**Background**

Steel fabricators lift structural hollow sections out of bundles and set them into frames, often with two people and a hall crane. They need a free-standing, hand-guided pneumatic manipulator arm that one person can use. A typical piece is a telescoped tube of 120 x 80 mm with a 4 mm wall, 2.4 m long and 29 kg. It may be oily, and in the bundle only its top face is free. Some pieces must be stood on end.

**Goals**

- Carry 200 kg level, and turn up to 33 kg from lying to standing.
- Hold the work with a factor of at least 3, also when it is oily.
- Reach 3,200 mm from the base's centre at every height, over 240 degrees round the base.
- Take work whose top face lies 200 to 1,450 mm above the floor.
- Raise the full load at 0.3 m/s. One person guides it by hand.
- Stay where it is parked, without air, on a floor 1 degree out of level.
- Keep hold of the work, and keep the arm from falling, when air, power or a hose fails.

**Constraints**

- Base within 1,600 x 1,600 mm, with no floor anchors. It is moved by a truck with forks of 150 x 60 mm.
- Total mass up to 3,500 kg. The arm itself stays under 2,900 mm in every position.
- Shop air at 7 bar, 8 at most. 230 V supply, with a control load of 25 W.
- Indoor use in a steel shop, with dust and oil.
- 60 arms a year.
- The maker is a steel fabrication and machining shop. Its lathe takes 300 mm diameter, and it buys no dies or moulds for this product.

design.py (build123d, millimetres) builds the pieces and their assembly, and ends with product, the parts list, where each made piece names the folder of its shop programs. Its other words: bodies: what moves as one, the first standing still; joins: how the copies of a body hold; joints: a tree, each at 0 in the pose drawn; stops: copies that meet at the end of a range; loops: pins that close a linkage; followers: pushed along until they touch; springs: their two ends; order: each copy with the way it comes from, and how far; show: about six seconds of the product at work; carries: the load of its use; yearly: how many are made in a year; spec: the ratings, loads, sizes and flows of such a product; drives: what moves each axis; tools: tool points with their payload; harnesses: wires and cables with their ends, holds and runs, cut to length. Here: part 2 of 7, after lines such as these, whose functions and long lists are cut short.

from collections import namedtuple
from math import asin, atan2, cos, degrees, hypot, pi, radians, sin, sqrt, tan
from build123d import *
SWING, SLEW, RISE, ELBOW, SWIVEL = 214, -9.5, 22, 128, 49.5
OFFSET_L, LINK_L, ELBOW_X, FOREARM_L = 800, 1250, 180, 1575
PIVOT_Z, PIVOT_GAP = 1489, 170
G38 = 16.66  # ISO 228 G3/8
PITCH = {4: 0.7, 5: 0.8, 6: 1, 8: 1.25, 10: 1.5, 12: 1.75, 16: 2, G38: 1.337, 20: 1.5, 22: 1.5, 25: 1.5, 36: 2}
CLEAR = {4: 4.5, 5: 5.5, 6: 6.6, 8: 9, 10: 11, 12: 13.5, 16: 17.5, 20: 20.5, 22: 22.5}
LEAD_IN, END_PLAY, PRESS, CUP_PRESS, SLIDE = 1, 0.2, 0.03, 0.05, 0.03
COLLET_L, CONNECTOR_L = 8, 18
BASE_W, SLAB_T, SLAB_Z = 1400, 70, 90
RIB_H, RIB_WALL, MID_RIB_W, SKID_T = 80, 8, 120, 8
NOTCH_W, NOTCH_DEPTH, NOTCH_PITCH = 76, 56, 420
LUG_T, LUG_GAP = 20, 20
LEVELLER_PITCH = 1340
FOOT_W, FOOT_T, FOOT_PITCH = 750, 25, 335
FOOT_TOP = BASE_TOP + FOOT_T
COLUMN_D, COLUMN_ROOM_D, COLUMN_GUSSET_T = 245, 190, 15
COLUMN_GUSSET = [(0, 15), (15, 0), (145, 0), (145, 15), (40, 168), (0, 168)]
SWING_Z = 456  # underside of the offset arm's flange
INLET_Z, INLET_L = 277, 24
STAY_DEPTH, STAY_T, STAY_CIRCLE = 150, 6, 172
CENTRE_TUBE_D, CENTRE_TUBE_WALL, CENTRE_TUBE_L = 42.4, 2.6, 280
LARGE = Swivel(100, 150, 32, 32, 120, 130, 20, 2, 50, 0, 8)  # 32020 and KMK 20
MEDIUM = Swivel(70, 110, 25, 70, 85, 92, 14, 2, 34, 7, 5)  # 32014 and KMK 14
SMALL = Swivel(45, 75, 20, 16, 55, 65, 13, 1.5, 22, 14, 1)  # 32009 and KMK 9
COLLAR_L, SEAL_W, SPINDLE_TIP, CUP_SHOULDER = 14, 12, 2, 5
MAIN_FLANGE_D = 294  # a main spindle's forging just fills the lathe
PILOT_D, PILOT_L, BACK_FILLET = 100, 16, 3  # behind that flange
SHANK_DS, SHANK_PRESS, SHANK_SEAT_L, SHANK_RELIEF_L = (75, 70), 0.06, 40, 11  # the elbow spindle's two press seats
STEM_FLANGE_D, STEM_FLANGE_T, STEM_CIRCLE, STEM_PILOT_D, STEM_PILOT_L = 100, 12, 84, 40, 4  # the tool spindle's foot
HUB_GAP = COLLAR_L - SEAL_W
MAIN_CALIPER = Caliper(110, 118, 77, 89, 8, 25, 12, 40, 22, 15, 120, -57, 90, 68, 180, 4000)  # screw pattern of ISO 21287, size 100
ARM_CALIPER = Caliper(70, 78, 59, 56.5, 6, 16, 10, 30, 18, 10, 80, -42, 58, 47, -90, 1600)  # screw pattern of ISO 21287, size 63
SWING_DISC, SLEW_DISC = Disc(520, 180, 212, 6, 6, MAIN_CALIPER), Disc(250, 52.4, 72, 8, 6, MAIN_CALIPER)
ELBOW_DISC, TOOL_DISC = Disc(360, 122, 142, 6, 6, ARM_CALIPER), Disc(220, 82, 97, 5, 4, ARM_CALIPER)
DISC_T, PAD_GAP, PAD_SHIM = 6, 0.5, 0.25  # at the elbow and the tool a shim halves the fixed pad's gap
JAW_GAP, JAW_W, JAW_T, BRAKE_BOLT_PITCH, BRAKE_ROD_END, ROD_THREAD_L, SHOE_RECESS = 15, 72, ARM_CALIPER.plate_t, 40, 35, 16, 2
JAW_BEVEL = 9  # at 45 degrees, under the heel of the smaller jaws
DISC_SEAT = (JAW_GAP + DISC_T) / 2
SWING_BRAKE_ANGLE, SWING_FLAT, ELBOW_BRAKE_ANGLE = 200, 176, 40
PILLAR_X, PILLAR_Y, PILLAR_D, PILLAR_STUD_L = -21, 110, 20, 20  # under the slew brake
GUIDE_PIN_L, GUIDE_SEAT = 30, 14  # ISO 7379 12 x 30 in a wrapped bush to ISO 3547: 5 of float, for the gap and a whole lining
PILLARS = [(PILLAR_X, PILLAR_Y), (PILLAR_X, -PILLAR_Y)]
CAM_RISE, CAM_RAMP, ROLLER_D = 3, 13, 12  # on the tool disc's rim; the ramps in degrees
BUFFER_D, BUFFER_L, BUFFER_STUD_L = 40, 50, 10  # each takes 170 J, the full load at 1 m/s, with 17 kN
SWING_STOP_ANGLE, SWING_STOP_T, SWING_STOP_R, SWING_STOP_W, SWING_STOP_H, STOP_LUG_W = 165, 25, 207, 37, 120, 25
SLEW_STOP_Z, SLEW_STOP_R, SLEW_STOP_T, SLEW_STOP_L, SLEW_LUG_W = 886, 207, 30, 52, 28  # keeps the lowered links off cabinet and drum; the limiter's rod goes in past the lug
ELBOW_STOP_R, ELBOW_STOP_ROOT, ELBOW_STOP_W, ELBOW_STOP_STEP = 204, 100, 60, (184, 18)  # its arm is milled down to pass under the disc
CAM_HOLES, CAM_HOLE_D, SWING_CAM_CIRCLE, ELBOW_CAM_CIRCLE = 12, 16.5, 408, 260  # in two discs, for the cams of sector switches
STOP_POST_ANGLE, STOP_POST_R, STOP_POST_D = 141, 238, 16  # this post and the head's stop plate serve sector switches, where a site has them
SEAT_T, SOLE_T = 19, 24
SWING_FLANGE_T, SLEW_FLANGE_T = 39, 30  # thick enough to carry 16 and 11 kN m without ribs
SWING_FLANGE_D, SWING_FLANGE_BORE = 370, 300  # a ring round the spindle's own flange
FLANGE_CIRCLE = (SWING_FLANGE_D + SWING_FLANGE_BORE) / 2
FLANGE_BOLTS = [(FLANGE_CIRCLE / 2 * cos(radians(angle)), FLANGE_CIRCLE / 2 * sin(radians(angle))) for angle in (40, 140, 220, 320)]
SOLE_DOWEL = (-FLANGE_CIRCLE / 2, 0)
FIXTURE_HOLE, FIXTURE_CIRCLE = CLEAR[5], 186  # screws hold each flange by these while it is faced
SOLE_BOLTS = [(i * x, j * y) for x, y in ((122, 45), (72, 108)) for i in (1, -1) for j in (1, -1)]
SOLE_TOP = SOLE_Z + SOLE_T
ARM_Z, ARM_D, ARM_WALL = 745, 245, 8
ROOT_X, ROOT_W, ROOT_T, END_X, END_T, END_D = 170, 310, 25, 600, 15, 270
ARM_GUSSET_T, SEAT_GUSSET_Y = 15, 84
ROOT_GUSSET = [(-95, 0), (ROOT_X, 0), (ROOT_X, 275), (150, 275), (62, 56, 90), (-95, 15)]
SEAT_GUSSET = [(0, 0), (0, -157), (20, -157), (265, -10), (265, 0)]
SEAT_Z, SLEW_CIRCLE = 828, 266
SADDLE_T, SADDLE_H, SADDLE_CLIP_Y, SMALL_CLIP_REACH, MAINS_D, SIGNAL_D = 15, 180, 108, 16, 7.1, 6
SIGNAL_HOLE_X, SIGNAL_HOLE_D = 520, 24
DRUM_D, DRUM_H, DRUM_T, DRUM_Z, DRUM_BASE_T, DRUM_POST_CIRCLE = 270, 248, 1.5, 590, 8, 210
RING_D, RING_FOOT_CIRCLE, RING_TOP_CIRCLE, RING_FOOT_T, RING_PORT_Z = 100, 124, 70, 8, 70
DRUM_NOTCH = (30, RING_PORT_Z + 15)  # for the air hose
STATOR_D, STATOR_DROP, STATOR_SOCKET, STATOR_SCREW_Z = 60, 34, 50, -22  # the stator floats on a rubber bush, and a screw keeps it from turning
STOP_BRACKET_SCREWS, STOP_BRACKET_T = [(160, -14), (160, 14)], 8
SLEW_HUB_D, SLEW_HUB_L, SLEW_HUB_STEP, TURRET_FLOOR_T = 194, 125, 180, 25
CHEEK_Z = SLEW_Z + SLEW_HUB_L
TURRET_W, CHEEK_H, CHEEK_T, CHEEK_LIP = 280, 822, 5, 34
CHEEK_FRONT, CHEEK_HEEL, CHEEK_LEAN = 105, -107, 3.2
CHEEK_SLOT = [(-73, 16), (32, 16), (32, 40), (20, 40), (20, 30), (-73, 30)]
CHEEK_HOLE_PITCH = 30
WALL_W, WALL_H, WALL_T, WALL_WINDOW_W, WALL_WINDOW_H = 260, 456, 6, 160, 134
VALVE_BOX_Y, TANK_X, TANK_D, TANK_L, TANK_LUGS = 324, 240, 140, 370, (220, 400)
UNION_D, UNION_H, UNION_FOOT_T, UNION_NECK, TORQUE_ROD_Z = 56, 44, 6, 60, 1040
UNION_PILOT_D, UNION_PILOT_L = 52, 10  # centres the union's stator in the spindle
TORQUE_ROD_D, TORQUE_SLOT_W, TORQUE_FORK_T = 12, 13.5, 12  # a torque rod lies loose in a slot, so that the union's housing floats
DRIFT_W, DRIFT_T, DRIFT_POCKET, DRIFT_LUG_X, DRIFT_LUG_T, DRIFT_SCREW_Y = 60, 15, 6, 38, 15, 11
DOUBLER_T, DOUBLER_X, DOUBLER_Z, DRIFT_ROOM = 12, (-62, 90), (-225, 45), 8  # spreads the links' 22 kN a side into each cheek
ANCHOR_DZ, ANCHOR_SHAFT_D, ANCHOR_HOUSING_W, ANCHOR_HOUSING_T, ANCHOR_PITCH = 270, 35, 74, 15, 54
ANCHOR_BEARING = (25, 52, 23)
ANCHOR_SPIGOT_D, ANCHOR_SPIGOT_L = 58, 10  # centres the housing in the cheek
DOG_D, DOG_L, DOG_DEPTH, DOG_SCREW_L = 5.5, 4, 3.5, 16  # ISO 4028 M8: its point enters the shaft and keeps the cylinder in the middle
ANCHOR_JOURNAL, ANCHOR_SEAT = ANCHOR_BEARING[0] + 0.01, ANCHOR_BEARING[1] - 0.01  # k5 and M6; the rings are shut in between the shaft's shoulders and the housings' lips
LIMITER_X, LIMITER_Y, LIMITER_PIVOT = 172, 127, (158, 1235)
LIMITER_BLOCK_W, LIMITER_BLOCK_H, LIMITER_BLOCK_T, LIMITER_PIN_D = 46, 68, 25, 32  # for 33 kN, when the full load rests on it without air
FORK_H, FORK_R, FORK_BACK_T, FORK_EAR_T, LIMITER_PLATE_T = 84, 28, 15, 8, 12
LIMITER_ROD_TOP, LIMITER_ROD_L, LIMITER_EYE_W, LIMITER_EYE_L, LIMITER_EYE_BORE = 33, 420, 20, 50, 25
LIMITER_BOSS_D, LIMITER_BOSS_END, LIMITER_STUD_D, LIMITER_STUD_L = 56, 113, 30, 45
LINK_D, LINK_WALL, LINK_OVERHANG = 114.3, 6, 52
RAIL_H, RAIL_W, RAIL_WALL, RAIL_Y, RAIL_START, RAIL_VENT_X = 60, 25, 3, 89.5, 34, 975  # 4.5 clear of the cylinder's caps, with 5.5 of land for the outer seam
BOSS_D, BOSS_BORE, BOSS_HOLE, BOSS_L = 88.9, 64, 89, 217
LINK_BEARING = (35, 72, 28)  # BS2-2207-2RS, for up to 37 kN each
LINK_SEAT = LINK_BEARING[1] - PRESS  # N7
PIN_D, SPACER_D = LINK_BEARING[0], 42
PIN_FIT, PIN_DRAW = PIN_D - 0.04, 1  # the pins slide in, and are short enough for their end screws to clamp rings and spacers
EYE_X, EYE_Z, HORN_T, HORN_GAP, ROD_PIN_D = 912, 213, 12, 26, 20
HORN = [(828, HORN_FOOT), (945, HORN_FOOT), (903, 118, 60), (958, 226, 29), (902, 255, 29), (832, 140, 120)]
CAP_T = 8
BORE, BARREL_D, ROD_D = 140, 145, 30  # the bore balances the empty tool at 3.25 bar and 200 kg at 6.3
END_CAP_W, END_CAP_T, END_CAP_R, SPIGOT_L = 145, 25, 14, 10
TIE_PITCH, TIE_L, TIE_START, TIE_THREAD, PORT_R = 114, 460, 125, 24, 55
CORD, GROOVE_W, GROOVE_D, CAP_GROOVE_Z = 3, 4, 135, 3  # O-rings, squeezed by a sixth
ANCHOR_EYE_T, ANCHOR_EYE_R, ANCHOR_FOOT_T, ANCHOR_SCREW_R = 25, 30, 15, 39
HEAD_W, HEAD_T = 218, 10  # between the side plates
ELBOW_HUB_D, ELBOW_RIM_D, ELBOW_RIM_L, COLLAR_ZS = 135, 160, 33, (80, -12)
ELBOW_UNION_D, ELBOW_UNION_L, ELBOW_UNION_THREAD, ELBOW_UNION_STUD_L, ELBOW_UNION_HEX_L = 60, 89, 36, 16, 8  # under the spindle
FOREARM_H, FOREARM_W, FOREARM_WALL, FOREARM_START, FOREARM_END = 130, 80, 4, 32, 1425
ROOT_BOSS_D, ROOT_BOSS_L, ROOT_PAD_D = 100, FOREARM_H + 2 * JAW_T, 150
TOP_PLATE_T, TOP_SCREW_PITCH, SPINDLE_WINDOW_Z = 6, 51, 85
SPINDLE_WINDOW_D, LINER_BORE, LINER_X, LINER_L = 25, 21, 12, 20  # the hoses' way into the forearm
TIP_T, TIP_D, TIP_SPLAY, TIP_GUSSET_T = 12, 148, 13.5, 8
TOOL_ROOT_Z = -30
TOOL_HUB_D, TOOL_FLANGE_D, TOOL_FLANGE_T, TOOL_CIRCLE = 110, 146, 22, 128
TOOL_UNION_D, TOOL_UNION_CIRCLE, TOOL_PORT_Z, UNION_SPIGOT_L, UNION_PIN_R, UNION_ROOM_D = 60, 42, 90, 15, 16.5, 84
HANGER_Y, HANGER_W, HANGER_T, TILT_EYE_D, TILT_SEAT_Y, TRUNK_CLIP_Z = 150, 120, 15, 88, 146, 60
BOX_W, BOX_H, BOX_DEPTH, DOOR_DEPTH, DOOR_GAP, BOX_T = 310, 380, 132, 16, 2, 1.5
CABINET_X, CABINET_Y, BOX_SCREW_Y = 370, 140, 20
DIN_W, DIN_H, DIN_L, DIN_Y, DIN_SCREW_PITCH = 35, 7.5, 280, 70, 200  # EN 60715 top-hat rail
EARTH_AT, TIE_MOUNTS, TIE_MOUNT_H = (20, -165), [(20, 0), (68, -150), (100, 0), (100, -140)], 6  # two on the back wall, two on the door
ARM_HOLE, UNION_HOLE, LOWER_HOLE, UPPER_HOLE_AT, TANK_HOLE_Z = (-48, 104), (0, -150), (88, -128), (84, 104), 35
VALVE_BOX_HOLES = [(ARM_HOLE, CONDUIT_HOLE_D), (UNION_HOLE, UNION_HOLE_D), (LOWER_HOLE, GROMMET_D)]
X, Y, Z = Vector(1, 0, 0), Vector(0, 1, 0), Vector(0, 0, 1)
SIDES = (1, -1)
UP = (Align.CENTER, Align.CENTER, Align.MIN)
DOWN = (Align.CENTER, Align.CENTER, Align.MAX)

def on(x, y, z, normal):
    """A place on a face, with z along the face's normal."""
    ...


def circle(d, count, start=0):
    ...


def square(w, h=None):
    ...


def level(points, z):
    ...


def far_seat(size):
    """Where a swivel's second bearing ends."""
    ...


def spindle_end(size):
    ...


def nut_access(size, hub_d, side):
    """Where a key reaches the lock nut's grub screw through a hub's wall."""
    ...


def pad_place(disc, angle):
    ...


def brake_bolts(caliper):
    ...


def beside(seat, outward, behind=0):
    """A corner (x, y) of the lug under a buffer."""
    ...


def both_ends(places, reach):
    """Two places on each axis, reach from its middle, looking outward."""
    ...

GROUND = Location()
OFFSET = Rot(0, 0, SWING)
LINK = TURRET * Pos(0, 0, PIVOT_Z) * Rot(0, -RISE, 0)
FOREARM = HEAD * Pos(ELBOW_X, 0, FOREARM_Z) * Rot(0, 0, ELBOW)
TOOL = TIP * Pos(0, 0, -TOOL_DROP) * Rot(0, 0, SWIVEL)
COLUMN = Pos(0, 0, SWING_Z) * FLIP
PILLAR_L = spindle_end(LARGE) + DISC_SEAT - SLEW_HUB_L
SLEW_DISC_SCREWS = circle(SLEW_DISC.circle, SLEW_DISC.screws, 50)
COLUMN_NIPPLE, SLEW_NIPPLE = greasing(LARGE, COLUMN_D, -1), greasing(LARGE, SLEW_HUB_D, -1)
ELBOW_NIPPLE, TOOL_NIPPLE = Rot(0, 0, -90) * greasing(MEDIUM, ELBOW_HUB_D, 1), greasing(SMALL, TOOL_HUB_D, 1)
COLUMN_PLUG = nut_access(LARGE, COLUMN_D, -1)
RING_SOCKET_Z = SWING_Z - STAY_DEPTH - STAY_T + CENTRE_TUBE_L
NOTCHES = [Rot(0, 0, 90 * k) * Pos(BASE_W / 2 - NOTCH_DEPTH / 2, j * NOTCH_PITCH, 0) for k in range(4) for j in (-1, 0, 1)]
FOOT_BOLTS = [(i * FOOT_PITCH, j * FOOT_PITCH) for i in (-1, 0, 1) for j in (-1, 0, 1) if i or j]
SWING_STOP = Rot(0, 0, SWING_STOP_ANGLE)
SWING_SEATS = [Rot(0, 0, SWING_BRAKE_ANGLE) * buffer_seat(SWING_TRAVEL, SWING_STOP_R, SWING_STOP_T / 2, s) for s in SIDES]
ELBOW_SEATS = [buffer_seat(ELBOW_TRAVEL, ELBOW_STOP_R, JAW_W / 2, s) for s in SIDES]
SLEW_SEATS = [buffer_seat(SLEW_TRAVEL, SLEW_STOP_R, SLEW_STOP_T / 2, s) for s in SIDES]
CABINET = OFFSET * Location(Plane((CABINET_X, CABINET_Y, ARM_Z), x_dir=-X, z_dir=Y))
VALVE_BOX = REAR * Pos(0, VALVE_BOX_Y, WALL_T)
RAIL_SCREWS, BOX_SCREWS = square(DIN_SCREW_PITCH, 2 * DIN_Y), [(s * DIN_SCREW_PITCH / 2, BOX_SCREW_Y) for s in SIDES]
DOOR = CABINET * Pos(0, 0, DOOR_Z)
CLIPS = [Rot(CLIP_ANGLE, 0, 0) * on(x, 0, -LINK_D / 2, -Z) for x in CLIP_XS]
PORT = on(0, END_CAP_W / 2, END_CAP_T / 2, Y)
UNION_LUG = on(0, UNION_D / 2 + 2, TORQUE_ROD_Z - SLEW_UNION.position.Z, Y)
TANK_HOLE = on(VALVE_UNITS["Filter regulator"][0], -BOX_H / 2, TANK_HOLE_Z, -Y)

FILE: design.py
UPPER_HOLE = on(UPPER_HOLE_AT[0], BOX_H / 2, UPPER_HOLE_AT[1], Y)
GROMMETS = [VALVE_BOX * place for place in (UPPER_HOLE, TANK_HOLE)]
TANK_TIE = VALVE_BOX * on(40, -BOX_H / 2, 115, -Y)  # holds the tank's hose clear of the slew caliper
WALL_GROMMET = VALVE_BOX * Pos(*LOWER_HOLE, BOX_T)
ARM_CLIPS = [LINK * place for place in CLIPS]
TIP_GROMMET = FOREARM * on(FOREARM_END + TIP_GUSSET_T, 0, TOOL_PORT_Z, X)
TRUNK_CLIP = TOOL * on(-HANGER_W / 2, HANGER_Y + HANGER_T / 2, TRUNK_CLIP_Z, -X) * Rot(0, 0, 90)
SADDLE_CLIPS = [OFFSET * on(CABINET_X + s * DIN_SCREW_PITCH / 2, SADDLE_CLIP_Y, ARM_Z - SADDLE_H / 2, -Z) for s in SIDES]
EARTH_STUDS = [DOOR * on(*EARTH_AT, -BOX_T, -Z), CABINET * Pos(*EARTH_AT, BOX_T), COLUMN * Pos(-50, -45, STAY_DEPTH + STAY_T)]


# ================================================================ features
def outline(corners, plane=Plane.XY):
    """A sketch through corners (x, y) or (x, y, radius)."""
    points = [corner[:2] for corner in corners]
    clockwise = sum(a[0] * b[1] - b[0] * a[1] for a, b in zip(points, points[1:] + points[:1])) < 0
    with BuildSketch(plane) as sketch:
        Polygon(*(points[::-1] if clockwise else points), align=None)
        for x, y, radius in (corner for corner in corners if len(corner) == 3):
            fillet(sketch.vertices().sort_by_distance((x, y, 0))[0], radius)
    return sketch.sketch


def symmetric(side, plane=Plane.XY):
    """A sketch through the corners of one side and their mirror images about x."""
    return outline(side + [(x, -y, *radius) for x, y, *radius in side[::-1]], plane)


def oblong(x0, y0, x1, y1, radius=0, plane=Plane.XY):
    return outline([(x, y, radius) if radius else (x, y) for x, y in ((x0, y0), (x1, y0), (x1, y1), (x0, y1))], plane)


def centred(w, h, radius=0, plane=Plane.XY):
    return oblong(-w / 2, -h / 2, w / 2, h / 2, radius, plane)


def box_section(w, h, wall, plane=Plane.XY):
    """Cold-formed hollow section, EN 10219."""
    with BuildSketch(plane) as sketch:
        RectangleRounded(w, h, 2 * wall)
        RectangleRounded(w - 2 * wall, h - 2 * wall, wall, mode=Mode.SUBTRACT)
    return sketch.sketch


def annulus(outer, inner, plane=Plane.XY):
    with BuildSketch(plane) as sketch:
        Circle(outer / 2)
        Circle(inner / 2, mode=Mode.SUBTRACT)
    return sketch.sketch


def hexagon(flats, z=0):
    with BuildSketch(Plane.XY.offset(z)) as sketch:
        RegularPolygon(flats / 2, 6, major_radius=False)
    return sketch.sketch


def half_section(*corners, fillets=()):
    """The half section of a turned piece, through corners (diameter, z) or (diameter, z, chamfer); fillets are (diameter, z, radius)."""
    spots, points = [Vector(corner[0] / 2, corner[1]) for corner in corners], []
    for k, (corner, spot) in enumerate(zip(corners, spots)):
        neighbours = (spots[k - 1], spots[(k + 1) % len(spots)])
        points += [spot + (other - spot).normalized() * corner[2] for other in neighbours] if len(corner) == 3 else [spot]
    return outline([(point.X, point.Y, *[radius for d, z, radius in fillets if point == Vector(d / 2, z)]) for point in points], Plane.XZ)


def stud(d, root, tip):
    """Corners of a threaded stud with its relief, from the shoulder to the tip."""
    way, core = (1 if tip > root else -1), d - 1.6 * PITCH[d]
    relief = root + way * 2 * PITCH[d]
    return [(core, root), (core, relief), (d, relief), (d, tip, LEAD_IN), (0, tip)]


def boss(d, height, places):
    with Locations(*places):
        Cylinder(d / 2, height, align=UP)


def holes(d, places, depth=None):
    """Plain holes: through all, or flat-bottomed to a depth under each place."""
    with Locations(*places):
        if depth:
            Cylinder(d / 2, depth, align=DOWN, mode=Mode.SUBTRACT)
        else:
            Hole(d / 2)


def drilled(d, places, depth):
    """Blind holes that end in the drill's point."""
    with BuildPart() as drill:
        revolve(half_section((0, 0), (d, 0), (d, -depth), (0, -depth - 0.3 * d)), Axis.Z)
    with Locations(*places):
        add(drill.part, mode=Mode.SUBTRACT)


def tapped(d, places, depth):
    """Blind threads, drilled three pitches deeper."""
    drilled(round(d - PITCH[d], 1), places, depth + 3 * PITCH[d])
    holes(d, places, depth)


def tommy_hole(z):
    """A cross hole for the bar that tightens a round piece"""
    holes(5, [on(0, 0, z, Y)])


def countersunk(d, places):
    """Seats for ISO 10642 screws."""
    with Locations(*places):
        CounterSinkHole(CLEAR[d] / 2, 1.12 * d, counter_sink_angle=90)


def collets(hose, mouths):
    """Push-in connections, each for one hose, that end at the given mouths."""
    with Locations(*mouths):
        Cylinder(hose / 2 + 3, COLLET_L + 2, align=DOWN)


def connectors(ports):
    """Multi-tube connectors, as (mouth, ways). The bundle enters a hood, under which each hose has a sealed socket of its own"""
    hood = 8
    for mouth, ways in ports:
        with Locations(mouth * Pos(0, 0, -hood)):
            Cylinder(7 + ways, CONNECTOR_L - hood, align=DOWN)
            Cone(7 + ways, 5 + ways / 2, hood, align=UP)


def edge_flange(plane, a, b, thickness, shape, angle=90):
    """Folds a flange up from the edge a-b of the sheet that lies on plane, left of that edge, with an inside radius of one thickness.
    shape is its flat length, or its corners with x from b to a. Gives the flange's own plane."""
    start, end = plane.from_local_coords(b), plane.from_local_coords(a)
    root, length = Plane(start, x_dir=end - start, z_dir=plane.z_dir), (end - start).length
    hinge = Axis(start + plane.z_dir * 2 * thickness, root.x_dir)
    revolve(oblong(0, 0, length, thickness, plane=Plane(start, x_dir=root.x_dir, z_dir=-root.y_dir)), hinge, angle)
    folded = Plane(root.location * Pos(0, 0, 2 * thickness) * Rot(angle, 0, 0) * Pos(0, 0, -2 * thickness))
    extrude(outline(shape, folded) if isinstance(shape, list) else oblong(0, 0, length, shape, plane=folded), thickness)
    return folded


def brake_holes(caliper, place):
    """The shoe's bore, and the holes that fix a brake's jaw and cylinder."""
    with Locations(place * Pos(0, 0, caliper.plate_t)):
        CounterSinkHole(caliper.pad_d / 2, caliper.pad_d / 2 + 0.5, counter_sink_angle=90)
    holes(CLEAR[10], [place * spot for spot in level(brake_bolts(caliper), 0)])
    holes(caliper.screw, [place * spot for spot in level(square(caliper.pitch), 0)])


def brake_ear(caliper, place=GROUND, neck=0):
    """The plate that carries a brake's cylinder and jaw, drawn out inward by neck."""
    side = [(caliper.inner - neck, caliper.width / 2), (caliper.body_w / 2, caliper.width / 2, 10), (caliper.outer, JAW_W / 2, 8)]
    extrude(symmetric(side, Plane(place)), caliper.plate_t)
    brake_holes(caliper, place)


def grease_way(size, nipple):
    """From the nipple's thread to the room between the bearings."""
    holes(5, [nipple], hypot(nipple.position.X, nipple.position.Y) - size.bore / 2)
    holes(6, [nipple], 8)


def pilot_bore(mouth):
    """Takes a main spindle's pilot, and clears its fillet."""
    with Locations(mouth):
        CounterSinkHole(PILOT_D / 2, PILOT_D / 2 + BACK_FILLET, counter_sink_angle=90)


def fixture_holes():
    holes(FIXTURE_HOLE, circle(FIXTURE_CIRCLE, 4, 45))


def bearing_bore(size, end):
    """Corners of a hub's bore, from its far end back to its mouth: two seats with a shoulder between."""
    seat, shoulder, near, far = size.outer - CUP_PRESS, size.outer - 2 * CUP_SHOULDER, COLLAR_L + size.width, far_seat(size) - size.width
    return [(seat, end, LEAD_IN), (seat, far), (shoulder, far), (shoulder, near), (seat, near), (seat, HUB_GAP, LEAD_IN)]


def tray(depth):
    """A folded pan of the cabinet's size. Its corner seams are welded shut before coating"""
    setback, relief = 2 * BOX_T, BOX_T
    w, h = BOX_W / 2 - setback, BOX_H / 2 - setback
    extrude(centred(2 * w, 2 * (h - relief)), BOX_T)
    extrude(centred(2 * (w - relief), 2 * h), BOX_T)
    for s in SIDES:
        for a, b in (((s * w, s * (relief - h)), (s * w, s * (h - relief))), ((s * (w - relief), s * h), (s * (relief - w), s * h))):
            length, wing, top = hypot(a[0] - b[0], a[1] - b[1]), relief + BOX_T - 0.2, depth - setback
            edge_flange(Plane.XY, a, b, BOX_T, [(0, 0), (length, 0), (length, relief), (length + wing, relief + wing), (length + wing, top),
                                                (-wing, top), (-wing, relief + wing), (0, relief)])


# ================================================================ base and column
def notch(place=GROUND):
    half, r = NOTCH_DEPTH / 2, NOTCH_W / 2
    return outline([(-half, -r, r - 2), (half, -r), (half, r), (-half, r, r - 2)], Plane(place))


def slab():
    extrude(centred(BASE_W, BASE_W, 6), SLAB_T)
    for place in NOTCHES:
        extrude(notch(place), SLAB_T, mode=Mode.SUBTRACT)


def make_lower_slab():
    with BuildPart() as piece:
        slab()
        tapped(16, [on(x, y, 0, -Z) for x, y in square(LEVELLER_PITCH)], 44)
    return piece.part


def make_upper_slab():
    with BuildPart() as piece:
        slab()
        tapped(16, level(FOOT_BOLTS, SLAB_T), 36)
    return piece.part


def make_slab_lug():
    with BuildPart() as piece:
        extrude(notch(), LUG_T)
        holes(CLEAR[16], [GROUND])
    return piece.part


def make_skid_plate():
    with BuildPart() as piece:
        extrude(centred(BASE_W, BASE_W - 2 * RIB_H, 5), SKID_T)
        extrude(centred(BASE_W - 2 * RIB_H, BASE_W, 5), SKID_T)
    return piece.part


def make_side_rib():
    with BuildPart() as piece:
        extrude(box_section(RIB_H, RIB_H, RIB_WALL), BASE_W / 2 - RIB_H, both=True)
    return piece.part


def make_middle_rib():
    with BuildPart() as piece:
        extrude(box_section(MID_RIB_W, RIB_H, RIB_WALL), BASE_W / 2 - SKID_T, both=True)
    return piece.part


def make_rib_cap():
    with BuildPart() as piece:
        extrude(centred(MID_RIB_W - RIB_WALL, RIB_H - RIB_WALL, 12), SKID_T)
    return piece.part


def make_foot_plate():
    with BuildPart() as piece:
        extrude(centred(FOOT_W, FOOT_W, 8), FOOT_T)
        holes(COLUMN_ROOM_D + 10, [GROUND])
        holes(CLEAR[16], FOOT_BOLTS)
    return piece.part


def make_column():
    foot, neck = SWING_Z - FOOT_TOP, SWING_DISC.bore - 0.4
    with BuildPart() as piece:
        revolve(half_section((neck, HUB_GAP, LEAD_IN), (neck, DISC_SEAT), (COLUMN_D, DISC_SEAT, LEAD_IN), (COLUMN_D, foot), (COLUMN_ROOM_D, foot),
                             (COLUMN_ROOM_D, STAY_DEPTH), *bearing_bore(LARGE, STAY_DEPTH)), Axis.Z)
        tapped(6, [on(x, y, DISC_SEAT, -Z) for x, y in circle(SWING_DISC.circle, SWING_DISC.screws)], 13)
        tapped(6, level(circle(STAY_CIRCLE, 4, 45), STAY_DEPTH), 13)
        holes(G38, [on(-COLUMN_D / 2, 0, SWING_Z - INLET_Z, -X)], 32)  # air inlet
        holes(20, [on(0, -COLUMN_D / 2, SWING_Z - INLET_Z, -Y)], 32)  # mains inlet
        holes(20, [COLUMN_PLUG], (COLUMN_D - LARGE.nut_d) / 2)
        grease_way(LARGE, COLUMN_NIPPLE)
    return piece.part


def make_column_gusset():
    with BuildPart() as piece:
        extrude(outline(COLUMN_GUSSET), COLUMN_GUSSET_T)
    return piece.part


def make_stay():
    with BuildPart() as piece:
        extrude(annulus(COLUMN_ROOM_D - 0.6, CENTRE_TUBE_D + 0.2), STAY_T)
        holes(CLEAR[6], circle(STAY_CIRCLE, 4, 45))
    return piece.part


def make_centre_tube():
    with BuildPart() as piece:
        extrude(annulus(CENTRE_TUBE_D, CENTRE_TUBE_D - 2 * CENTRE_TUBE_WALL), CENTRE_TUBE_L)
        holes(CLEAR[8], [Rot(0, 0, SWING) * on(-CENTRE_TUBE_D / 2, 0, CENTRE_TUBE_L + DRUM_Z + STATOR_SCREW_Z - RING_SOCKET_Z, -X)], 2 * CENTRE_TUBE_WALL)
    return piece.part


# ================================================================ swivels and brakes
def spindle(size, *foot, fillets=(), mouth=()):
    """foot: the corners from the spindle's lower end to the rim of its shoulder; mouth: those of a counterbore in its far end."""
    end, journal = spindle_end(size), size.bore - SLIDE
    revolve(half_section(*foot, (journal, size.shoulder), (journal, end, 1.5), *(mouth or [(size.hole, end, LEAD_IN)]), (size.hole, foot[0][1], LEAD_IN),
                         fillets=[(journal, size.shoulder, size.fillet), *fillets]), Axis.Z)


def main_spindle(flange, mouth=()):
    """In one piece with its flange; the pilot centres it on the offset arm."""
    pilot = PILOT_D - 0.08
    spindle(LARGE, (pilot, -flange - PILOT_L, LEAD_IN), (pilot, -flange), (MAIN_FLANGE_D, -flange, LEAD_IN), (MAIN_FLANGE_D, 0, LEAD_IN),
            fillets=[(pilot, -flange, BACK_FILLET)], mouth=mouth)


def make_swing_spindle():
    with BuildPart() as piece:
        main_spindle(SWING_FLANGE_T)
        holes(16, SOLE_BOLTS)
    return piece.part


def make_slew_spindle():
    end = spindle_end(LARGE)
    floor = end - UNION_PILOT_L - 1
    with BuildPart() as piece:
        main_spindle(SLEW_FLANGE_T, [(UNION_PILOT_D, end, LEAD_IN), (UNION_PILOT_D, floor), (LARGE.hole, floor - 1)])
        holes(CLEAR[12], circle(SLEW_CIRCLE, 8, 22.5))
        tapped(SLEW_DISC.screw, level(SLEW_DISC_SCREWS, end), 20)
    return piece.part


def make_elbow_spindle():
    """Pressed into the forearm's root boss, which rests on its collar. The rotary union screws into its end."""
    near, far = (d + SHANK_PRESS for d in SHANK_DS)
    with BuildPart() as piece:
        spindle(MEDIUM, (far, -ROOT_BOSS_L, LEAD_IN), (far, -SHANK_SEAT_L), (near, -SHANK_SEAT_L, LEAD_IN), (near, 0), (MEDIUM.collar, 0), (MEDIUM.collar, MEDIUM.shoulder),
                fillets=[(near, 0, BACK_FILLET)])
        holes(ELBOW_UNION_THREAD, [Pos(0, 0, spindle_end(MEDIUM))], ELBOW_UNION_STUD_L + 4)
        holes(SPINDLE_WINDOW_D, [on(far / 2, 0, -2 * JAW_T - SPINDLE_WINDOW_Z, X)], far / 2)
        tapped(6, [on(0, s * TOP_SCREW_PITCH / 2, -ROOT_BOSS_L, -Z) for s in SIDES], 13)
    return piece.part

def make_tool_spindle():
    """In one piece with the flange from which the tool hangs."""
    pilot, under = STEM_PILOT_D - 0.3, -JAW_T - STEM_FLANGE_T
    with BuildPart() as piece:
        spindle(SMALL, (pilot, under - STEM_PILOT_L, LEAD_IN), (pilot, under), (STEM_FLANGE_D, under, 0.5), (STEM_FLANGE_D, -JAW_T, 0.5),
                (SMALL.collar, -JAW_T), (SMALL.collar, SMALL.shoulder, LEAD_IN), fillets=[(SMALL.collar, -JAW_T, SMALL.fillet)])
        holes(CLEAR[8], circle(STEM_CIRCLE, 4))
        drilled(4.5, [Pos(UNION_PIN_R, 0, spindle_end(SMALL))], 8)  # for the rotary union's driving pin
    return piece.part


def sleeve(size):
    """Passes the lock nut's preload to the cone, and is the second seal's running face."""
    revolve(half_section((size.bore + 0.1, 0, 0.5), (size.collar, 0), (size.collar, COLLAR_L, LEAD_IN), (size.bore + 0.1, COLLAR_L, 0.5)), Axis.Z)


def collar(size):
    """Bridges a journal's fillet: the first cone's shoulder, and the first seal's running face."""
    revolve(half_section((size.bore + 0.1, size.shoulder, size.fillet), (size.collar, size.shoulder), (size.collar, COLLAR_L, LEAD_IN), (size.bore + 0.1, COLLAR_L, 0.5)), Axis.Z)


def make_main_collar():
    with BuildPart() as piece:
        collar(LARGE)
    return piece.part


def make_elbow_collar():
    with BuildPart() as piece:
        collar(MEDIUM)
    return piece.part


def make_main_sleeve():
    with BuildPart() as piece:
        sleeve(LARGE)
    return piece.part


def make_elbow_sleeve():
    with BuildPart() as piece:
        sleeve(MEDIUM)
    return piece.part


def make_tool_sleeve():
    with BuildPart() as piece:
        sleeve(SMALL)
    return piece.part


def make_slew_hub():
    step = SLEW_HUB_L - TURRET_FLOOR_T
    with BuildPart() as piece:
        revolve(half_section((SLEW_HUB_D, HUB_GAP, LEAD_IN), (SLEW_HUB_D, step), (SLEW_HUB_STEP, step), (SLEW_HUB_STEP, SLEW_HUB_L, LEAD_IN),
                             *bearing_bore(LARGE, SLEW_HUB_L)), Axis.Z)
        grease_way(LARGE, SLEW_NIPPLE)
    return piece.part


def make_elbow_hub():
    end, neck = far_seat(MEDIUM) + SEAL_W, ELBOW_DISC.bore - 0.4
    with BuildPart() as piece:
        revolve(half_section((neck, HUB_GAP, LEAD_IN), (neck, DISC_SEAT), (ELBOW_RIM_D, DISC_SEAT, LEAD_IN), (ELBOW_RIM_D, ELBOW_RIM_L),
                             (ELBOW_HUB_D, ELBOW_RIM_L), (ELBOW_HUB_D, end, LEAD_IN), *bearing_bore(MEDIUM, end)), Axis.Z)
        tapped(6, [on(x, y, DISC_SEAT, -Z) for x, y in circle(ELBOW_DISC.circle, ELBOW_DISC.screws)], 13)
        grease_way(MEDIUM, ELBOW_NIPPLE)
    return piece.part


def make_tool_hub():
    end, neck, seal = FOREARM_H - TOOL_ROOT_Z, TOOL_DISC.bore - 0.4, far_seat(SMALL) + SEAL_W + LEAD_IN
    with BuildPart() as piece:
        revolve(half_section((neck, HUB_GAP, 0.5), (neck, DISC_SEAT), (TOOL_HUB_D, DISC_SEAT, LEAD_IN), (TOOL_HUB_D, end - TOOL_FLANGE_T),
                             (TOOL_FLANGE_D, end - TOOL_FLANGE_T, LEAD_IN), (TOOL_FLANGE_D, end, LEAD_IN), (UNION_ROOM_D, end, LEAD_IN), (UNION_ROOM_D, seal),
                             *bearing_bore(SMALL, seal)), Axis.Z)
        tapped(5, [on(x, y, DISC_SEAT, -Z) for x, y in circle(TOOL_DISC.circle, TOOL_DISC.screws)], 12)
        holes(CLEAR[8], circle(TOOL_CIRCLE, 8, 22.5))
        holes(34, [on(-TOOL_HUB_D / 2, 0, TOOL_PORT_Z - TOOL_ROOT_Z, -X)], 25)  # for the union's plug
        holes(CLEAR[8], [nut_access(SMALL, TOOL_HUB_D, 1)], 25)
        grease_way(SMALL, TOOL_NIPPLE)
    return piece.part


def brake_disc(disc):
    extrude(annulus(disc.d, disc.bore), DISC_T)
    countersunk(disc.screw, level(circle(disc.circle, disc.screws), DISC_T))


def make_swing_disc():
    """The stop block stands free in its window, in the sector that the pads never reach."""
    with BuildPart() as piece:
        brake_disc(SWING_DISC)
        holes(CAM_HOLE_D, circle(SWING_CAM_CIRCLE, CAM_HOLES, SWING_STOP_ANGLE))
        extrude(centred(SWING_STOP_W + 6, SWING_STOP_T + 6, 3, Plane(SWING_STOP * Pos(SWING_STOP_R, 0, 0))), DISC_T, mode=Mode.SUBTRACT)
    return piece.part


def make_slew_disc():
    with BuildPart() as piece:
        extrude(annulus(SLEW_DISC.d, SLEW_DISC.bore), DISC_T)
        holes(CLEAR[SLEW_DISC.screw], SLEW_DISC_SCREWS)
    return piece.part


def make_elbow_disc():
    with BuildPart() as piece:
        brake_disc(ELBOW_DISC)
        holes(CAM_HOLE_D, circle(ELBOW_CAM_CIRCLE, CAM_HOLES, 15))
    return piece.part


def make_tool_disc():
    """The raised half of its rim opens the cam valve while the beam lies beyond the forearm's tip."""
    rim, cam = TOOL_DISC.d / 2, TOOL_DISC.d / 2 + CAM_RISE
    x, y = -rim * sin(radians(CAM_RAMP)), rim * cos(radians(CAM_RAMP))
    with BuildPart() as piece:
        with BuildSketch():
            with BuildLine():
                ThreePointArc((0, -cam), (cam, 0), (0, cam))
                Line((0, cam), (x, y))
                ThreePointArc((x, y), (-rim, 0), (x, -y))
                Line((x, -y), (0, -cam))
            make_face()
        extrude(amount=DISC_T, dir=Z)
        holes(TOOL_DISC.bore, [GROUND])
        countersunk(TOOL_DISC.screw, level(circle(TOOL_DISC.circle, TOOL_DISC.screws), DISC_T))
    return piece.part


def make_swing_brake_plate():
    with BuildPart() as piece:
        brake_ear(MAIN_CALIPER, neck=SWING_DISC.d / 2 - MAIN_CALIPER.inset + MAIN_CALIPER.inner - SWING_FLAT)
    return piece.part


def make_slew_brake_plate():
    width = PILLAR_D + 4
    with BuildPart() as piece:
        extrude(centred(width, 2 * PILLAR_Y + width, 10, Plane((PILLAR_X, 0, 0))), MAIN_CALIPER.plate_t)
        brake_ear(MAIN_CALIPER)
        holes(GUIDE_SEAT, PILLARS)
    return piece.part


def make_brake_pillar():
    with BuildPart() as piece:
        revolve(half_section((0, PILLAR_L), (PILLAR_D, PILLAR_L, 0.5), (PILLAR_D, 0, 0.5), *stud(12, 0, -PILLAR_STUD_L)), Axis.Z)
        tapped(10, [Pos(0, 0, PILLAR_L)], 18.5)
        drilled(5, [on(0, PILLAR_D / 2, 6, Y)], 4)  # for a pin spanner
    return piece.part


def brake_spacer(caliper):
    extrude(oblong(caliper.inset + 6, -JAW_W / 2, caliper.outer, JAW_W / 2, 8), JAW_GAP)
    holes(CLEAR[10], brake_bolts(caliper))


def make_main_brake_spacer():
    with BuildPart() as piece:
        brake_spacer(MAIN_CALIPER)
    return piece.part


def make_brake_spacer():
    with BuildPart() as piece:
        brake_spacer(ARM_CALIPER)
    return piece.part


def brake_jaw(caliper):
    tip, half, root = caliper.pad_d / 2 + 2, JAW_W / 2, caliper.inset + 12
    extrude(outline([(-tip, -tip, 10), (root, -half, 10), (caliper.outer, -half, 8), (caliper.outer, half, 8), (root, half, 10), (-tip, tip, 10)]), caliper.plate_t)
    holes(10, brake_bolts(caliper))
    holes(caliper.stud, [GROUND])


def make_main_brake_jaw():
    with BuildPart() as piece:
        brake_jaw(MAIN_CALIPER)
    return piece.part


def make_jaw_blank():
    with BuildPart() as piece:
        brake_jaw(ARM_CALIPER)
    return piece.part


def make_brake_jaw():
    """At the elbow, its bevelled heel passes over the upper link when the arm is fully down."""
    heel = ARM_CALIPER.outer
    with BuildPart() as piece:
        add(make_jaw_blank())
        extrude(outline([(heel - JAW_BEVEL, 0), (heel, 0), (heel, JAW_BEVEL)], Plane.XZ), JAW_W, both=True, mode=Mode.SUBTRACT)
    return piece.part


def make_swing_stop():
    """Welded to the column's side, it reaches up through the disc; heights run from the spindle's root."""
    wall, inner, outer = COLUMN_D / 2, SWING_STOP_R - SWING_STOP_W / 2, SWING_STOP_R + SWING_STOP_W / 2
    shelf, top = -DISC_SEAT - 4, SWING_FLANGE_T - 3
    foot = shelf - SWING_STOP_H
    with BuildPart() as piece:
        extrude(outline([(wall, foot), (wall + 20, foot, 10), (outer, shelf - 40, 20), (outer, top, 3), (inner, top, 3), (inner, shelf, 4), (wall, shelf)]), SWING_STOP_T)
    return piece.part


def make_elbow_stop():
    """Welded on the head's wall and side. Its wedge carries two buffers, which meet the elbow's caliper beyond the disc's rim."""
    (step, arm), half = ELBOW_STOP_STEP, ELBOW_STOP_W / 2
    neck, tip = (beside(ELBOW_SEATS[0], s * (BUFFER_D / 2 + 4)) for s in (-1, 1))
    with BuildPart() as piece:
        extrude(symmetric([(ELBOW_STOP_ROOT, half, 6), (step + 6, half, 3), (*neck, 3), (*tip, 2)]), BUFFER_D)
        extrude(oblong(0, -ELBOW_STOP_W, step, ELBOW_STOP_W, plane=Plane.XY.offset(arm)), BUFFER_D, mode=Mode.SUBTRACT)
        tapped(8, ELBOW_SEATS, BUFFER_STUD_L + 3)
    return piece.part


def make_slew_stop():
    """Welded on the end of the offset tube; its post reaches over the end plate."""
    half, ledge, top = SLEW_STOP_T / 2, SLEW_STOP_Z - 4 - ARM_Z, SLEW_STOP_Z + BUFFER_D - ARM_Z
    with BuildPart() as piece:
        extrude(outline([(-60, 100), (60, 100), (60, 118), (half, ledge), (-half, ledge), (-60, 118)]), SLEW_STOP_L)
        holes(ARM_D, [GROUND])
        extrude(oblong(-half, ledge - 1, half, top), SLEW_STOP_L + 14)
    return piece.part


def make_slew_lug():
    """Welded on the front of the slew hub, it carries the two buffers that meet the slew stop."""
    seat, edge = SLEW_SEATS[0], BUFFER_D / 2 + 4
    with BuildPart() as piece:
        extrude(symmetric([(30, 80), beside(seat, -edge), (*beside(seat, edge), 2), (*beside(seat, 0, SLEW_LUG_W), 8)]), BUFFER_D)
        holes(SLEW_HUB_D, [GROUND])
        tapped(8, SLEW_SEATS, BUFFER_STUD_L + 3)
    return piece.part


def make_stop_bracket():
    with BuildPart() as piece:
        extrude(outline([(142, -28, 5), (STOP_POST_R + 20, -20, 8), (STOP_POST_R + 20, 20, 8), (142, 28, 5)]), STOP_BRACKET_T)
        holes(CLEAR[8], STOP_BRACKET_SCREWS)
        countersunk(8, [Pos(STOP_POST_R, 0, STOP_BRACKET_T)])
    return piece.part


def make_stop_post():
    length = DRUM_Z - SWING_Z
    with BuildPart() as piece:
        revolve(half_section((0, 0), (STOP_POST_D, 0, 0.5), (STOP_POST_D, -length, LEAD_IN), (0, -length)), Axis.Z)
        tapped(8, [GROUND], 20)
    return piece.part


# ================================================================ offset arm and drum
def brake_flat(thickness):
    half = MAIN_CALIPER.width / 2 + 1
    extrude(oblong(SWING_FLAT, -half, SWING_FLANGE_D, half, plane=Plane(Rot(0, 0, SWING_BRAKE_ANGLE))), thickness, mode=Mode.SUBTRACT)


def make_swing_flange():
    """A ring under the sole. Its two lugs carry the buffers that meet the stop block, and the brake's plate is welded between them."""
    edge = BUFFER_D / 2 + 4
    with BuildPart() as piece:
        Cylinder(SWING_FLANGE_D / 2, SWING_FLANGE_T, align=UP)
        for seat in SWING_SEATS:
            extrude(outline([beside(seat, -60), (*beside(seat, edge), 3), (*beside(seat, edge, STOP_LUG_W), 6), beside(seat, -60, STOP_LUG_W + 18)]), SWING_FLANGE_T)
            fillet(piece.edges().filter_by(Axis.Z).sort_by_distance((*beside(seat, -edge), 0))[0], 8)
        brake_flat(SWING_FLANGE_T)
        holes(SWING_FLANGE_BORE, [GROUND])
        tapped(8, SWING_SEATS, BUFFER_STUD_L + 3)
        holes(16, FLANGE_BOLTS)
        holes(10, [SOLE_DOWEL])
        holes(FIXTURE_HOLE, circle(FLANGE_CIRCLE, 4, 70))
    return piece.part


def make_sole_plate():
    with BuildPart() as piece:
        Cylinder(SWING_FLANGE_D / 2, SOLE_T, align=UP)
        extrude(oblong(0, -ROOT_W / 2 - 10, ROOT_X + ROOT_T + 12, ROOT_W / 2 + 10, 8), SOLE_T)
        brake_flat(SOLE_T)
        pilot_bore(on(0, 0, 0, -Z))
        holes(CLEAR[16], SOLE_BOLTS + FLANGE_BOLTS)
        holes(10.1, [SOLE_DOWEL])
        fixture_holes()
        holes(10, circle(DRUM_POST_CIRCLE, 4, 22.5))
    return piece.part


def make_root_plate():
    top = ARM_Z + END_D / 2 - SOLE_TOP
    with BuildPart() as piece:
        extrude(outline([(-ROOT_W / 2, 0), (ROOT_W / 2, 0), (ROOT_W / 2, top, 80), (-ROOT_W / 2, top, 80)]), ROOT_T)
        holes(50, [(0, DRUM_Z + RING_PORT_Z - SOLE_TOP)])
        holes(24, [(-80, ARM_Z - 50 - SOLE_TOP)])
    return piece.part


def make_root_gusset():
    with BuildPart() as piece:
        extrude(outline(ROOT_GUSSET), ARM_GUSSET_T)
    return piece.part


def make_offset_tube():
    with BuildPart() as piece:
        extrude(annulus(ARM_D, ARM_D - 2 * ARM_WALL, Plane.YZ.offset(ROOT_X + ROOT_T)), END_X - ROOT_X - ROOT_T)
        holes(SIGNAL_HOLE_D, [Pos(SIGNAL_HOLE_X, 0, ARM_D / 2)], 2 * ARM_WALL)
    return piece.part


def make_end_plate():
    with BuildPart() as piece:
        Cylinder(END_D / 2, END_T, align=UP)
        holes(60, [(0, -20)])
        holes(40, [(0, -90)])
    return piece.part


def make_seat_plate():
    back = END_X + END_T - OFFSET_L
    with BuildPart() as piece:
        Cylinder(MAIN_FLANGE_D / 2, SEAT_T, align=UP)
        extrude(outline([(back, -98), (-45, -143), (-45, 143), (back, 98)]), SEAT_T)
        pilot_bore(Pos(0, 0, SEAT_T))
        holes(CLEAR[12], circle(SLEW_CIRCLE, 8, 22.5))
        fixture_holes()
    return piece.part


def make_seat_gusset():
    with BuildPart() as piece:
        extrude(outline(SEAT_GUSSET), ARM_GUSSET_T)
    return piece.part


def make_saddle():
    with BuildPart() as piece:
        extrude(oblong(92, -SADDLE_H / 2, CABINET_Y, SADDLE_H / 2), SADDLE_T)
        holes(ARM_D, [GROUND])
        tapped(6, [on(CABINET_Y, y, SADDLE_T / 2, X) for y in (-DIN_Y, BOX_SCREW_Y, DIN_Y)], 10.5)
        tapped(6, [on(SADDLE_CLIP_Y, -SADDLE_H / 2, SADDLE_T / 2, -Y)], 10)
    return piece.part


def post(d, length, thread, stud_l, depth):
    """A spacer with a stud below and a tapped hole above."""
    revolve(half_section((0, length), (d, length, 0.5), (d, 0, 0.5), *stud(thread, 0, -stud_l)), Axis.Z)
    tapped(thread, [Pos(0, 0, length)], depth)
    tommy_hole(6)


def make_drum_post():
    with BuildPart() as piece:
        post(20, DRUM_Z - DRUM_BASE_T - SOLE_TOP, 10, 16, 16)
    return piece.part


def make_drum_base():
    with BuildPart() as piece:
        Cylinder(DRUM_D / 2 + 3, DRUM_BASE_T, align=UP)
        extrude(oblong(0, -30, 180, 30, 6, Plane(Rot(0, 0, STOP_POST_ANGLE))), DRUM_BASE_T)
        holes(STATOR_D + 10, [GROUND])
        holes(CLEAR[10], circle(DRUM_POST_CIRCLE, 4, 22.5))
        holes(6, circle(RING_FOOT_CIRCLE, 4, 45))
        holes(8, [Rot(0, 0, STOP_POST_ANGLE) * spot for spot in level(STOP_BRACKET_SCREWS, 0)])
    return piece.part


def make_drum_shell():
    with BuildPart() as piece:
        extrude(annulus(DRUM_D, DRUM_D - 2 * DRUM_T), DRUM_H)
        extrude(oblong(0, -DRUM_NOTCH[0] / 2, DRUM_D, DRUM_NOTCH[0] / 2), DRUM_NOTCH[1], mode=Mode.SUBTRACT)
    return piece.part


def make_drum_lid():
    with BuildPart() as piece:
        extrude(annulus(DRUM_D, CLEAR[20]), DRUM_T)
        holes(CLEAR[5], circle(RING_TOP_CIRCLE, 3, 100))
    return piece.part


# ================================================================ turret
def make_turret_floor():
    half, ear = TURRET_W / 2, (170, -122)
    with BuildPart() as piece:
        extrude(outline([(CHEEK_HEEL - CHEEK_T, -half, 8), (ear[0] + 18, -half, 16), (ear[0] + 18, ear[1] + 16, 16), (CHEEK_FRONT, -70, 20),
                         (CHEEK_FRONT, half, 8), (CHEEK_HEEL - CHEEK_T, half, 8)]), TURRET_FLOOR_T)
        holes(SLEW_HUB_STEP + 0.2, [GROUND])
        holes(12, [pad_place(SLEW_DISC, 180) * place for place in level(PILLARS, 0)])
        holes(CLEAR[12], [ear])  # spare: within the slew's 105 degrees each way a pin here meets no stop
    return piece.part


def drift_slot(z):
    """Room to shift the lower pin, which cancels the forearm's drift."""
    return centred(PIN_D + DRIFT_ROOM, PIN_D + 1, PIN_D / 2, Plane((0, z, 0)))


def cheek():
    """A tapered channel; its outer face lies on z = 0."""
    setback = 2 * CHEEK_T
    front, heel = CHEEK_FRONT - setback, CHEEK_HEEL + setback / cos(radians(CHEEK_LEAN))
    corners = [(heel, 0), (front, 0), (front, CHEEK_H), (heel + CHEEK_H * tan(radians(CHEEK_LEAN)), CHEEK_H)]
    pivot = PIVOT_Z - CHEEK_Z
    extrude(outline(corners), CHEEK_T)
    edge_flange(Plane.XY, corners[1], corners[2], CHEEK_T, CHEEK_LIP - setback)
    edge_flange(Plane.XY, corners[3], corners[0], CHEEK_T, CHEEK_LIP - setback)
    holes(PIN_D, [(0, pivot)])
    extrude(drift_slot(pivot - PIVOT_GAP), CHEEK_T, mode=Mode.SUBTRACT)
    holes(CLEAR[10], [(0, pivot - PIVOT_GAP / 2)])
    extrude(outline(CHEEK_SLOT), CHEEK_T, mode=Mode.SUBTRACT)
    holes(ANCHOR_SPIGOT_D + 0.3, [(0, pivot + s * ANCHOR_DZ) for s in SIDES])
    holes(CLEAR[8], [(x, pivot + s * ANCHOR_DZ + y) for s in SIDES for x, y in square(ANCHOR_PITCH)])
    holes(CLEAR[6], [(k * CHEEK_HOLE_PITCH, TORQUE_ROD_Z - CHEEK_Z) for k in (-1, 0, 1)])


def make_left_cheek():
    with BuildPart() as piece:
        cheek()
    return piece.part


def make_right_cheek():
    with BuildPart() as piece:
        cheek()
        mirror(about=Plane.XY, mode=Mode.REPLACE)
    return piece.part


def make_cheek_doubler():
    """Welded all round, and through a plug hole behind each drift lug."""
    with BuildPart() as piece:
        extrude(oblong(DOUBLER_X[0], DOUBLER_Z[0], DOUBLER_X[1], DOUBLER_Z[1], 20), DOUBLER_T)
        holes(PIN_D, [GROUND])
        extrude(drift_slot(-PIVOT_GAP), DOUBLER_T, mode=Mode.SUBTRACT)
        holes(16, [(s * (DRIFT_LUG_X + 4), -PIVOT_GAP) for s in SIDES])
        holes(10, [(0, -PIVOT_GAP / 2)])
    return piece.part


def make_rear_wall():
    half, window, wing = WALL_W / 2, WALL_WINDOW_W / 2, TANK_X + 25
    ears = [corner for y in TANK_LUGS for corner in ((half, y - 25, 10), (wing, y - 25, 10), (wing, y + 25, 10), (half, y + 25, 10))]
    with BuildPart() as piece:
        extrude(outline([(-half, 0), (-window, 0), (-window, WALL_WINDOW_H, 4), (window, WALL_WINDOW_H, 4), (window, 0), (half, 0),
                         *ears, (half, WALL_H, 5), (-half, WALL_H, 5)]), WALL_T)
        for (x, y), d in VALVE_BOX_HOLES:
            holes(d, [(x, VALVE_BOX_Y + y)])
        holes(6, [(x, VALVE_BOX_Y + y) for x, y in RAIL_SCREWS + BOX_SCREWS])
        holes(CLEAR[8], [(TANK_X, y) for y in TANK_LUGS])
    return piece.part


def torque_rod(length):
    revolve(half_section((0, length), (TORQUE_ROD_D, length, LEAD_IN), (TORQUE_ROD_D, 0, 0.5), *stud(6, 0, -10)), Axis.Z)
    tommy_hole(length / 2)


def make_torque_rod():
    with BuildPart() as piece:
        torque_rod(TURRET_W / 2 - CHEEK_T - 3 - UNION_LUG.position.Y)
    return piece.part


def make_torque_fork():
    """Screwed inside a cheek, it turns the union's rotor and leaves it free to rise and run out"""
    with BuildPart() as piece:
        extrude(centred(2 * CHEEK_HOLE_PITCH + 24, 36, 5, Plane((0, -5, 0))), TORQUE_FORK_T)
        extrude(centred(TORQUE_SLOT_W, 40, 5, Plane((0, 10, 0))), TORQUE_FORK_T, mode=Mode.SUBTRACT)
        holes(6, circle(2 * CHEEK_HOLE_PITCH, 2))
    return piece.part


def make_drift_lug():
    with BuildPart() as piece:
        extrude(outline([(0, -18), (24, -18, 6), (24, 18, 6), (0, 18)]), DRIFT_LUG_T)
        holes(12, [(DRIFT_SCREW_Y, 0)])
    return piece.part


def make_drift_plate():
    ends = [(s * PIVOT_GAP / 2, 0) for s in SIDES]
    with BuildPart() as piece:
        with BuildSketch():
            SlotCenterToCenter(PIVOT_GAP + 10, DRIFT_W)
        extrude(amount=DRIFT_T)
        holes(PIN_D + 0.1, [on(x, y, 0, -Z) for x, y in ends], DRIFT_POCKET)
        countersunk(10, level(ends, DRIFT_T))
        holes(CLEAR[12], [GROUND])
    return piece.part


def make_anchor_housing():
    """Its outer face lies on z = 0."""
    top = ANCHOR_HOUSING_T + ANCHOR_SPIGOT_L
    floor, lip = top - ANCHOR_BEARING[2], ANCHOR_BEARING[1] - 8
    with BuildPart() as piece:
        extrude(centred(ANCHOR_HOUSING_W, ANCHOR_HOUSING_W, 10), ANCHOR_HOUSING_T)
        holes(ANCHOR_SPIGOT_D, [GROUND])
        revolve(half_section((lip, 0), (ANCHOR_SPIGOT_D, 0), (ANCHOR_SPIGOT_D, top, 0.5), (ANCHOR_SEAT, top, 0.5), (ANCHOR_SEAT, floor), (lip, floor)), Axis.Z)
        holes(CLEAR[8], square(ANCHOR_PITCH))
    return piece.part


def make_anchor_shaft():
    journal, shoulder, end = ANCHOR_JOURNAL, TURRET_W / 2 - ANCHOR_SPIGOT_L - 0.5, TURRET_W / 2 + ANCHOR_HOUSING_T
    with BuildPart() as piece:
        revolve(half_section((0, -end), (journal, -end, LEAD_IN), (journal, -shoulder), (ANCHOR_SHAFT_D - 0.04, -shoulder, 2),
                             (ANCHOR_SHAFT_D - 0.04, shoulder, 2), (journal, shoulder), (journal, end, LEAD_IN), (0, end)), Axis.Z)
        drilled(DOG_D, [on(0, -ANCHOR_SHAFT_D / 2, 0, -Y)], DOG_DEPTH)
    return piece.part


def fork_ear(lap, thickness):
    """From the pivot back to the fork's back plate, and on by lap."""
    neck, half, r = CHEEK_FRONT + FORK_BACK_T - LIMITER_PIVOT[0], FORK_H / 2, FORK_R
    extrude(outline([(neck - lap, -half), (neck + 6, -half, 4), (-16, -r, 10), (r, -r, r - 2), (r, r, r - 2), (-16, r, 10), (neck + 6, half, 4), (neck - lap, half)]), thickness)
    holes(LIMITER_PIN_D, [GROUND])


def make_limiter_bracket():
    with BuildPart() as piece:
        fork_ear(70, LIMITER_PLATE_T)
    return piece.part


def make_limiter_ear():
    with BuildPart() as piece:
        fork_ear(0, FORK_EAR_T)
    return piece.part


def make_limiter_back():
    with BuildPart() as piece:
        extrude(centred(CHEEK_LIP, FORK_H), FORK_BACK_T)
    return piece.part


def make_limiter_pin():
    """The threaded rod passes through it and keeps it in."""
    d, inner, outer = LIMITER_PIN_D - 0.08, TURRET_W / 2 - CHEEK_LIP - LIMITER_Y, TURRET_W / 2 + LIMITER_PLATE_T - LIMITER_Y
    with BuildPart() as piece:
        revolve(half_section((0, inner), (d, inner, 0.5), (d, outer, 0.5), (0, outer)), Axis.Z)
        holes(CLEAR[16], [on(0, 0, 0, Y)])
    return piece.part


def make_limiter_block():
    with BuildPart() as piece:
        extrude(centred(LIMITER_BLOCK_W, LIMITER_BLOCK_H, 3), LIMITER_BLOCK_T)
        holes(LIMITER_PIN_D, [GROUND])
        holes(CLEAR[16], [on(0, 0, LIMITER_BLOCK_T / 2, Y)])
    return piece.part


def make_limiter_boss():
    """Welded through both walls of the link."""
    root, end = -LINK_D / 2 - 5, LIMITER_BOSS_END
    with BuildPart() as piece:
        revolve(half_section((0, root), (LIMITER_BOSS_D, root, LEAD_IN), (LIMITER_BOSS_D, end, 3), (0, end)), Axis.Z)
        holes(LIMITER_STUD_D, [Pos(0, 0, end)], LIMITER_STUD_L + 1)
    return piece.part


def make_limiter_stud():
    """Pressed into the boss up to its collar."""
    face, shoulder, end = LIMITER_BOSS_END, LIMITER_Y - LIMITER_EYE_W / 2 - END_PLAY, LIMITER_Y + LIMITER_EYE_W / 2 + END_PLAY
    root, shank, collar, journal = face - LIMITER_STUD_L, LIMITER_STUD_D + 0.04, LIMITER_STUD_D + 6, LIMITER_EYE_BORE - 0.04
    with BuildPart() as piece:
        revolve(half_section((0, root), (shank, root, LEAD_IN), (shank, face), (collar, face), (collar, shoulder, LEAD_IN), (journal, shoulder), (journal, end, 0.5), (0, end)), Axis.Z)
        tapped(8, [Pos(0, 0, end)], 11)
    return piece.part


# ================================================================ links
def make_link_tube():
    with BuildPart() as piece:
        extrude(annulus(LINK_D, LINK_D - 2 * LINK_WALL, Plane.YZ.offset(-LINK_OVERHANG)), LINK_L + 2 * LINK_OVERHANG)
        holes(BOSS_HOLE, [on(x, 0, 0, Y) for x in (0, LINK_L)])
        holes(LIMITER_BOSS_D + 0.2, [on(LIMITER_X, 0, 0, Y)])
        holes(6, CLIPS, 2 * LINK_WALL)
    return piece.part


def make_link_rail():
    with BuildPart() as piece:
        extrude(box_section(RAIL_W, RAIL_H, RAIL_WALL, Plane.YZ.offset(RAIL_START)), LINK_L - 2 * RAIL_START)
        holes(CLEAR[8], [on(RAIL_VENT_X, 0, 0, Y)])
        holes(BOSS_HOLE, [on(x, 0, 0, Y) for x in (0, LINK_L)])
    return piece.part


def make_link_boss():
    half, outer, seat = BOSS_L / 2, LINK_SEAT, BOSS_L / 2 - LINK_BEARING[2]
    with BuildPart() as piece:
        revolve(half_section((BOSS_D, -half, LEAD_IN), (BOSS_D, half, LEAD_IN), (outer, half, LEAD_IN), (outer, seat), (BOSS_BORE, seat),
                             (BOSS_BORE, -seat), (outer, -seat), (outer, -half, LEAD_IN)), Axis.Z)
    return piece.part


def make_link_horn():
    with BuildPart() as piece:
        extrude(outline(HORN), HORN_T)
        holes(ROD_PIN_D + 0.2, [(EYE_X, EYE_Z)])
    return piece.part


def pin(d, length, thread, depth):
    half = length / 2
    revolve(half_section((0, -half), (d, -half, LEAD_IN), (d, half, LEAD_IN), (0, half)), Axis.Z)
    tapped(thread, both_ends([GROUND], half), depth)


def make_turret_pin():
    with BuildPart() as piece:
        pin(PIN_FIT, TURRET_W + 2 * DRIFT_POCKET - PIN_DRAW, 10, 25)
    return piece.part


def make_head_pin():
    with BuildPart() as piece:
        pin(PIN_FIT, HEAD_W + 2 * HEAD_T - PIN_DRAW, 10, 25)
    return piece.part


def make_rod_pin():
    with BuildPart() as piece:
        pin(ROD_PIN_D - 0.04, HORN_GAP + 2 * HORN_T, 8, 11)
    return piece.part


def spacer(length):
    revolve(half_section((PIN_D + 1, 0, 0.3), (SPACER_D, 0, 0.3), (SPACER_D, length, 0.3), (PIN_D + 1, length, 0.3)), Axis.Z)

def make_middle_spacer():
    with BuildPart() as piece:
        spacer(BOSS_L - 2 * LINK_BEARING[2])
    return piece.part


def make_turret_spacer():
    with BuildPart() as piece:
        spacer((TURRET_W - BOSS_L) / 2 - CHEEK_T - DOUBLER_T)
    return piece.part


def end_washer(d, screw):
    revolve(half_section((CLEAR[screw], 0), (d, 0), (d, CAP_T, 2), (2.24 * screw, CAP_T), (CLEAR[screw], CAP_T - 1.12 * screw + CLEAR[screw] / 2)), Axis.Z)


def make_large_pin_cap():
    with BuildPart() as piece:
        end_washer(48, 10)
    return piece.part


def make_small_pin_cap():
    with BuildPart() as piece:
        end_washer(35, 8)
    return piece.part


# ================================================================ balancing cylinders
def end_cap():
    """A square cap with a sealed spigot and an air port."""
    groove, top, spigot = END_CAP_T + CAP_GROOVE_Z, END_CAP_T + SPIGOT_L, BORE - 0.1
    extrude(centred(END_CAP_W, END_CAP_W, END_CAP_R), END_CAP_T)
    revolve(half_section((0, END_CAP_T), (spigot, END_CAP_T), (spigot, groove), (GROOVE_D, groove), (GROOVE_D, groove + GROOVE_W),
                         (spigot, groove + GROOVE_W), (spigot, top, LEAD_IN), (0, top)), Axis.Z)
    tapped(G38, [PORT], 13)
    drilled(9, [Pos(0, PORT_R, top)], top - END_CAP_T / 2)


def make_rear_cap():
    with BuildPart() as piece:
        end_cap()
        holes(10, square(TIE_PITCH))
        tapped(10, [on(x, y, 0, -Z) for x, y in circle(2 * ANCHOR_SCREW_R, 4)], 23)
    return piece.part
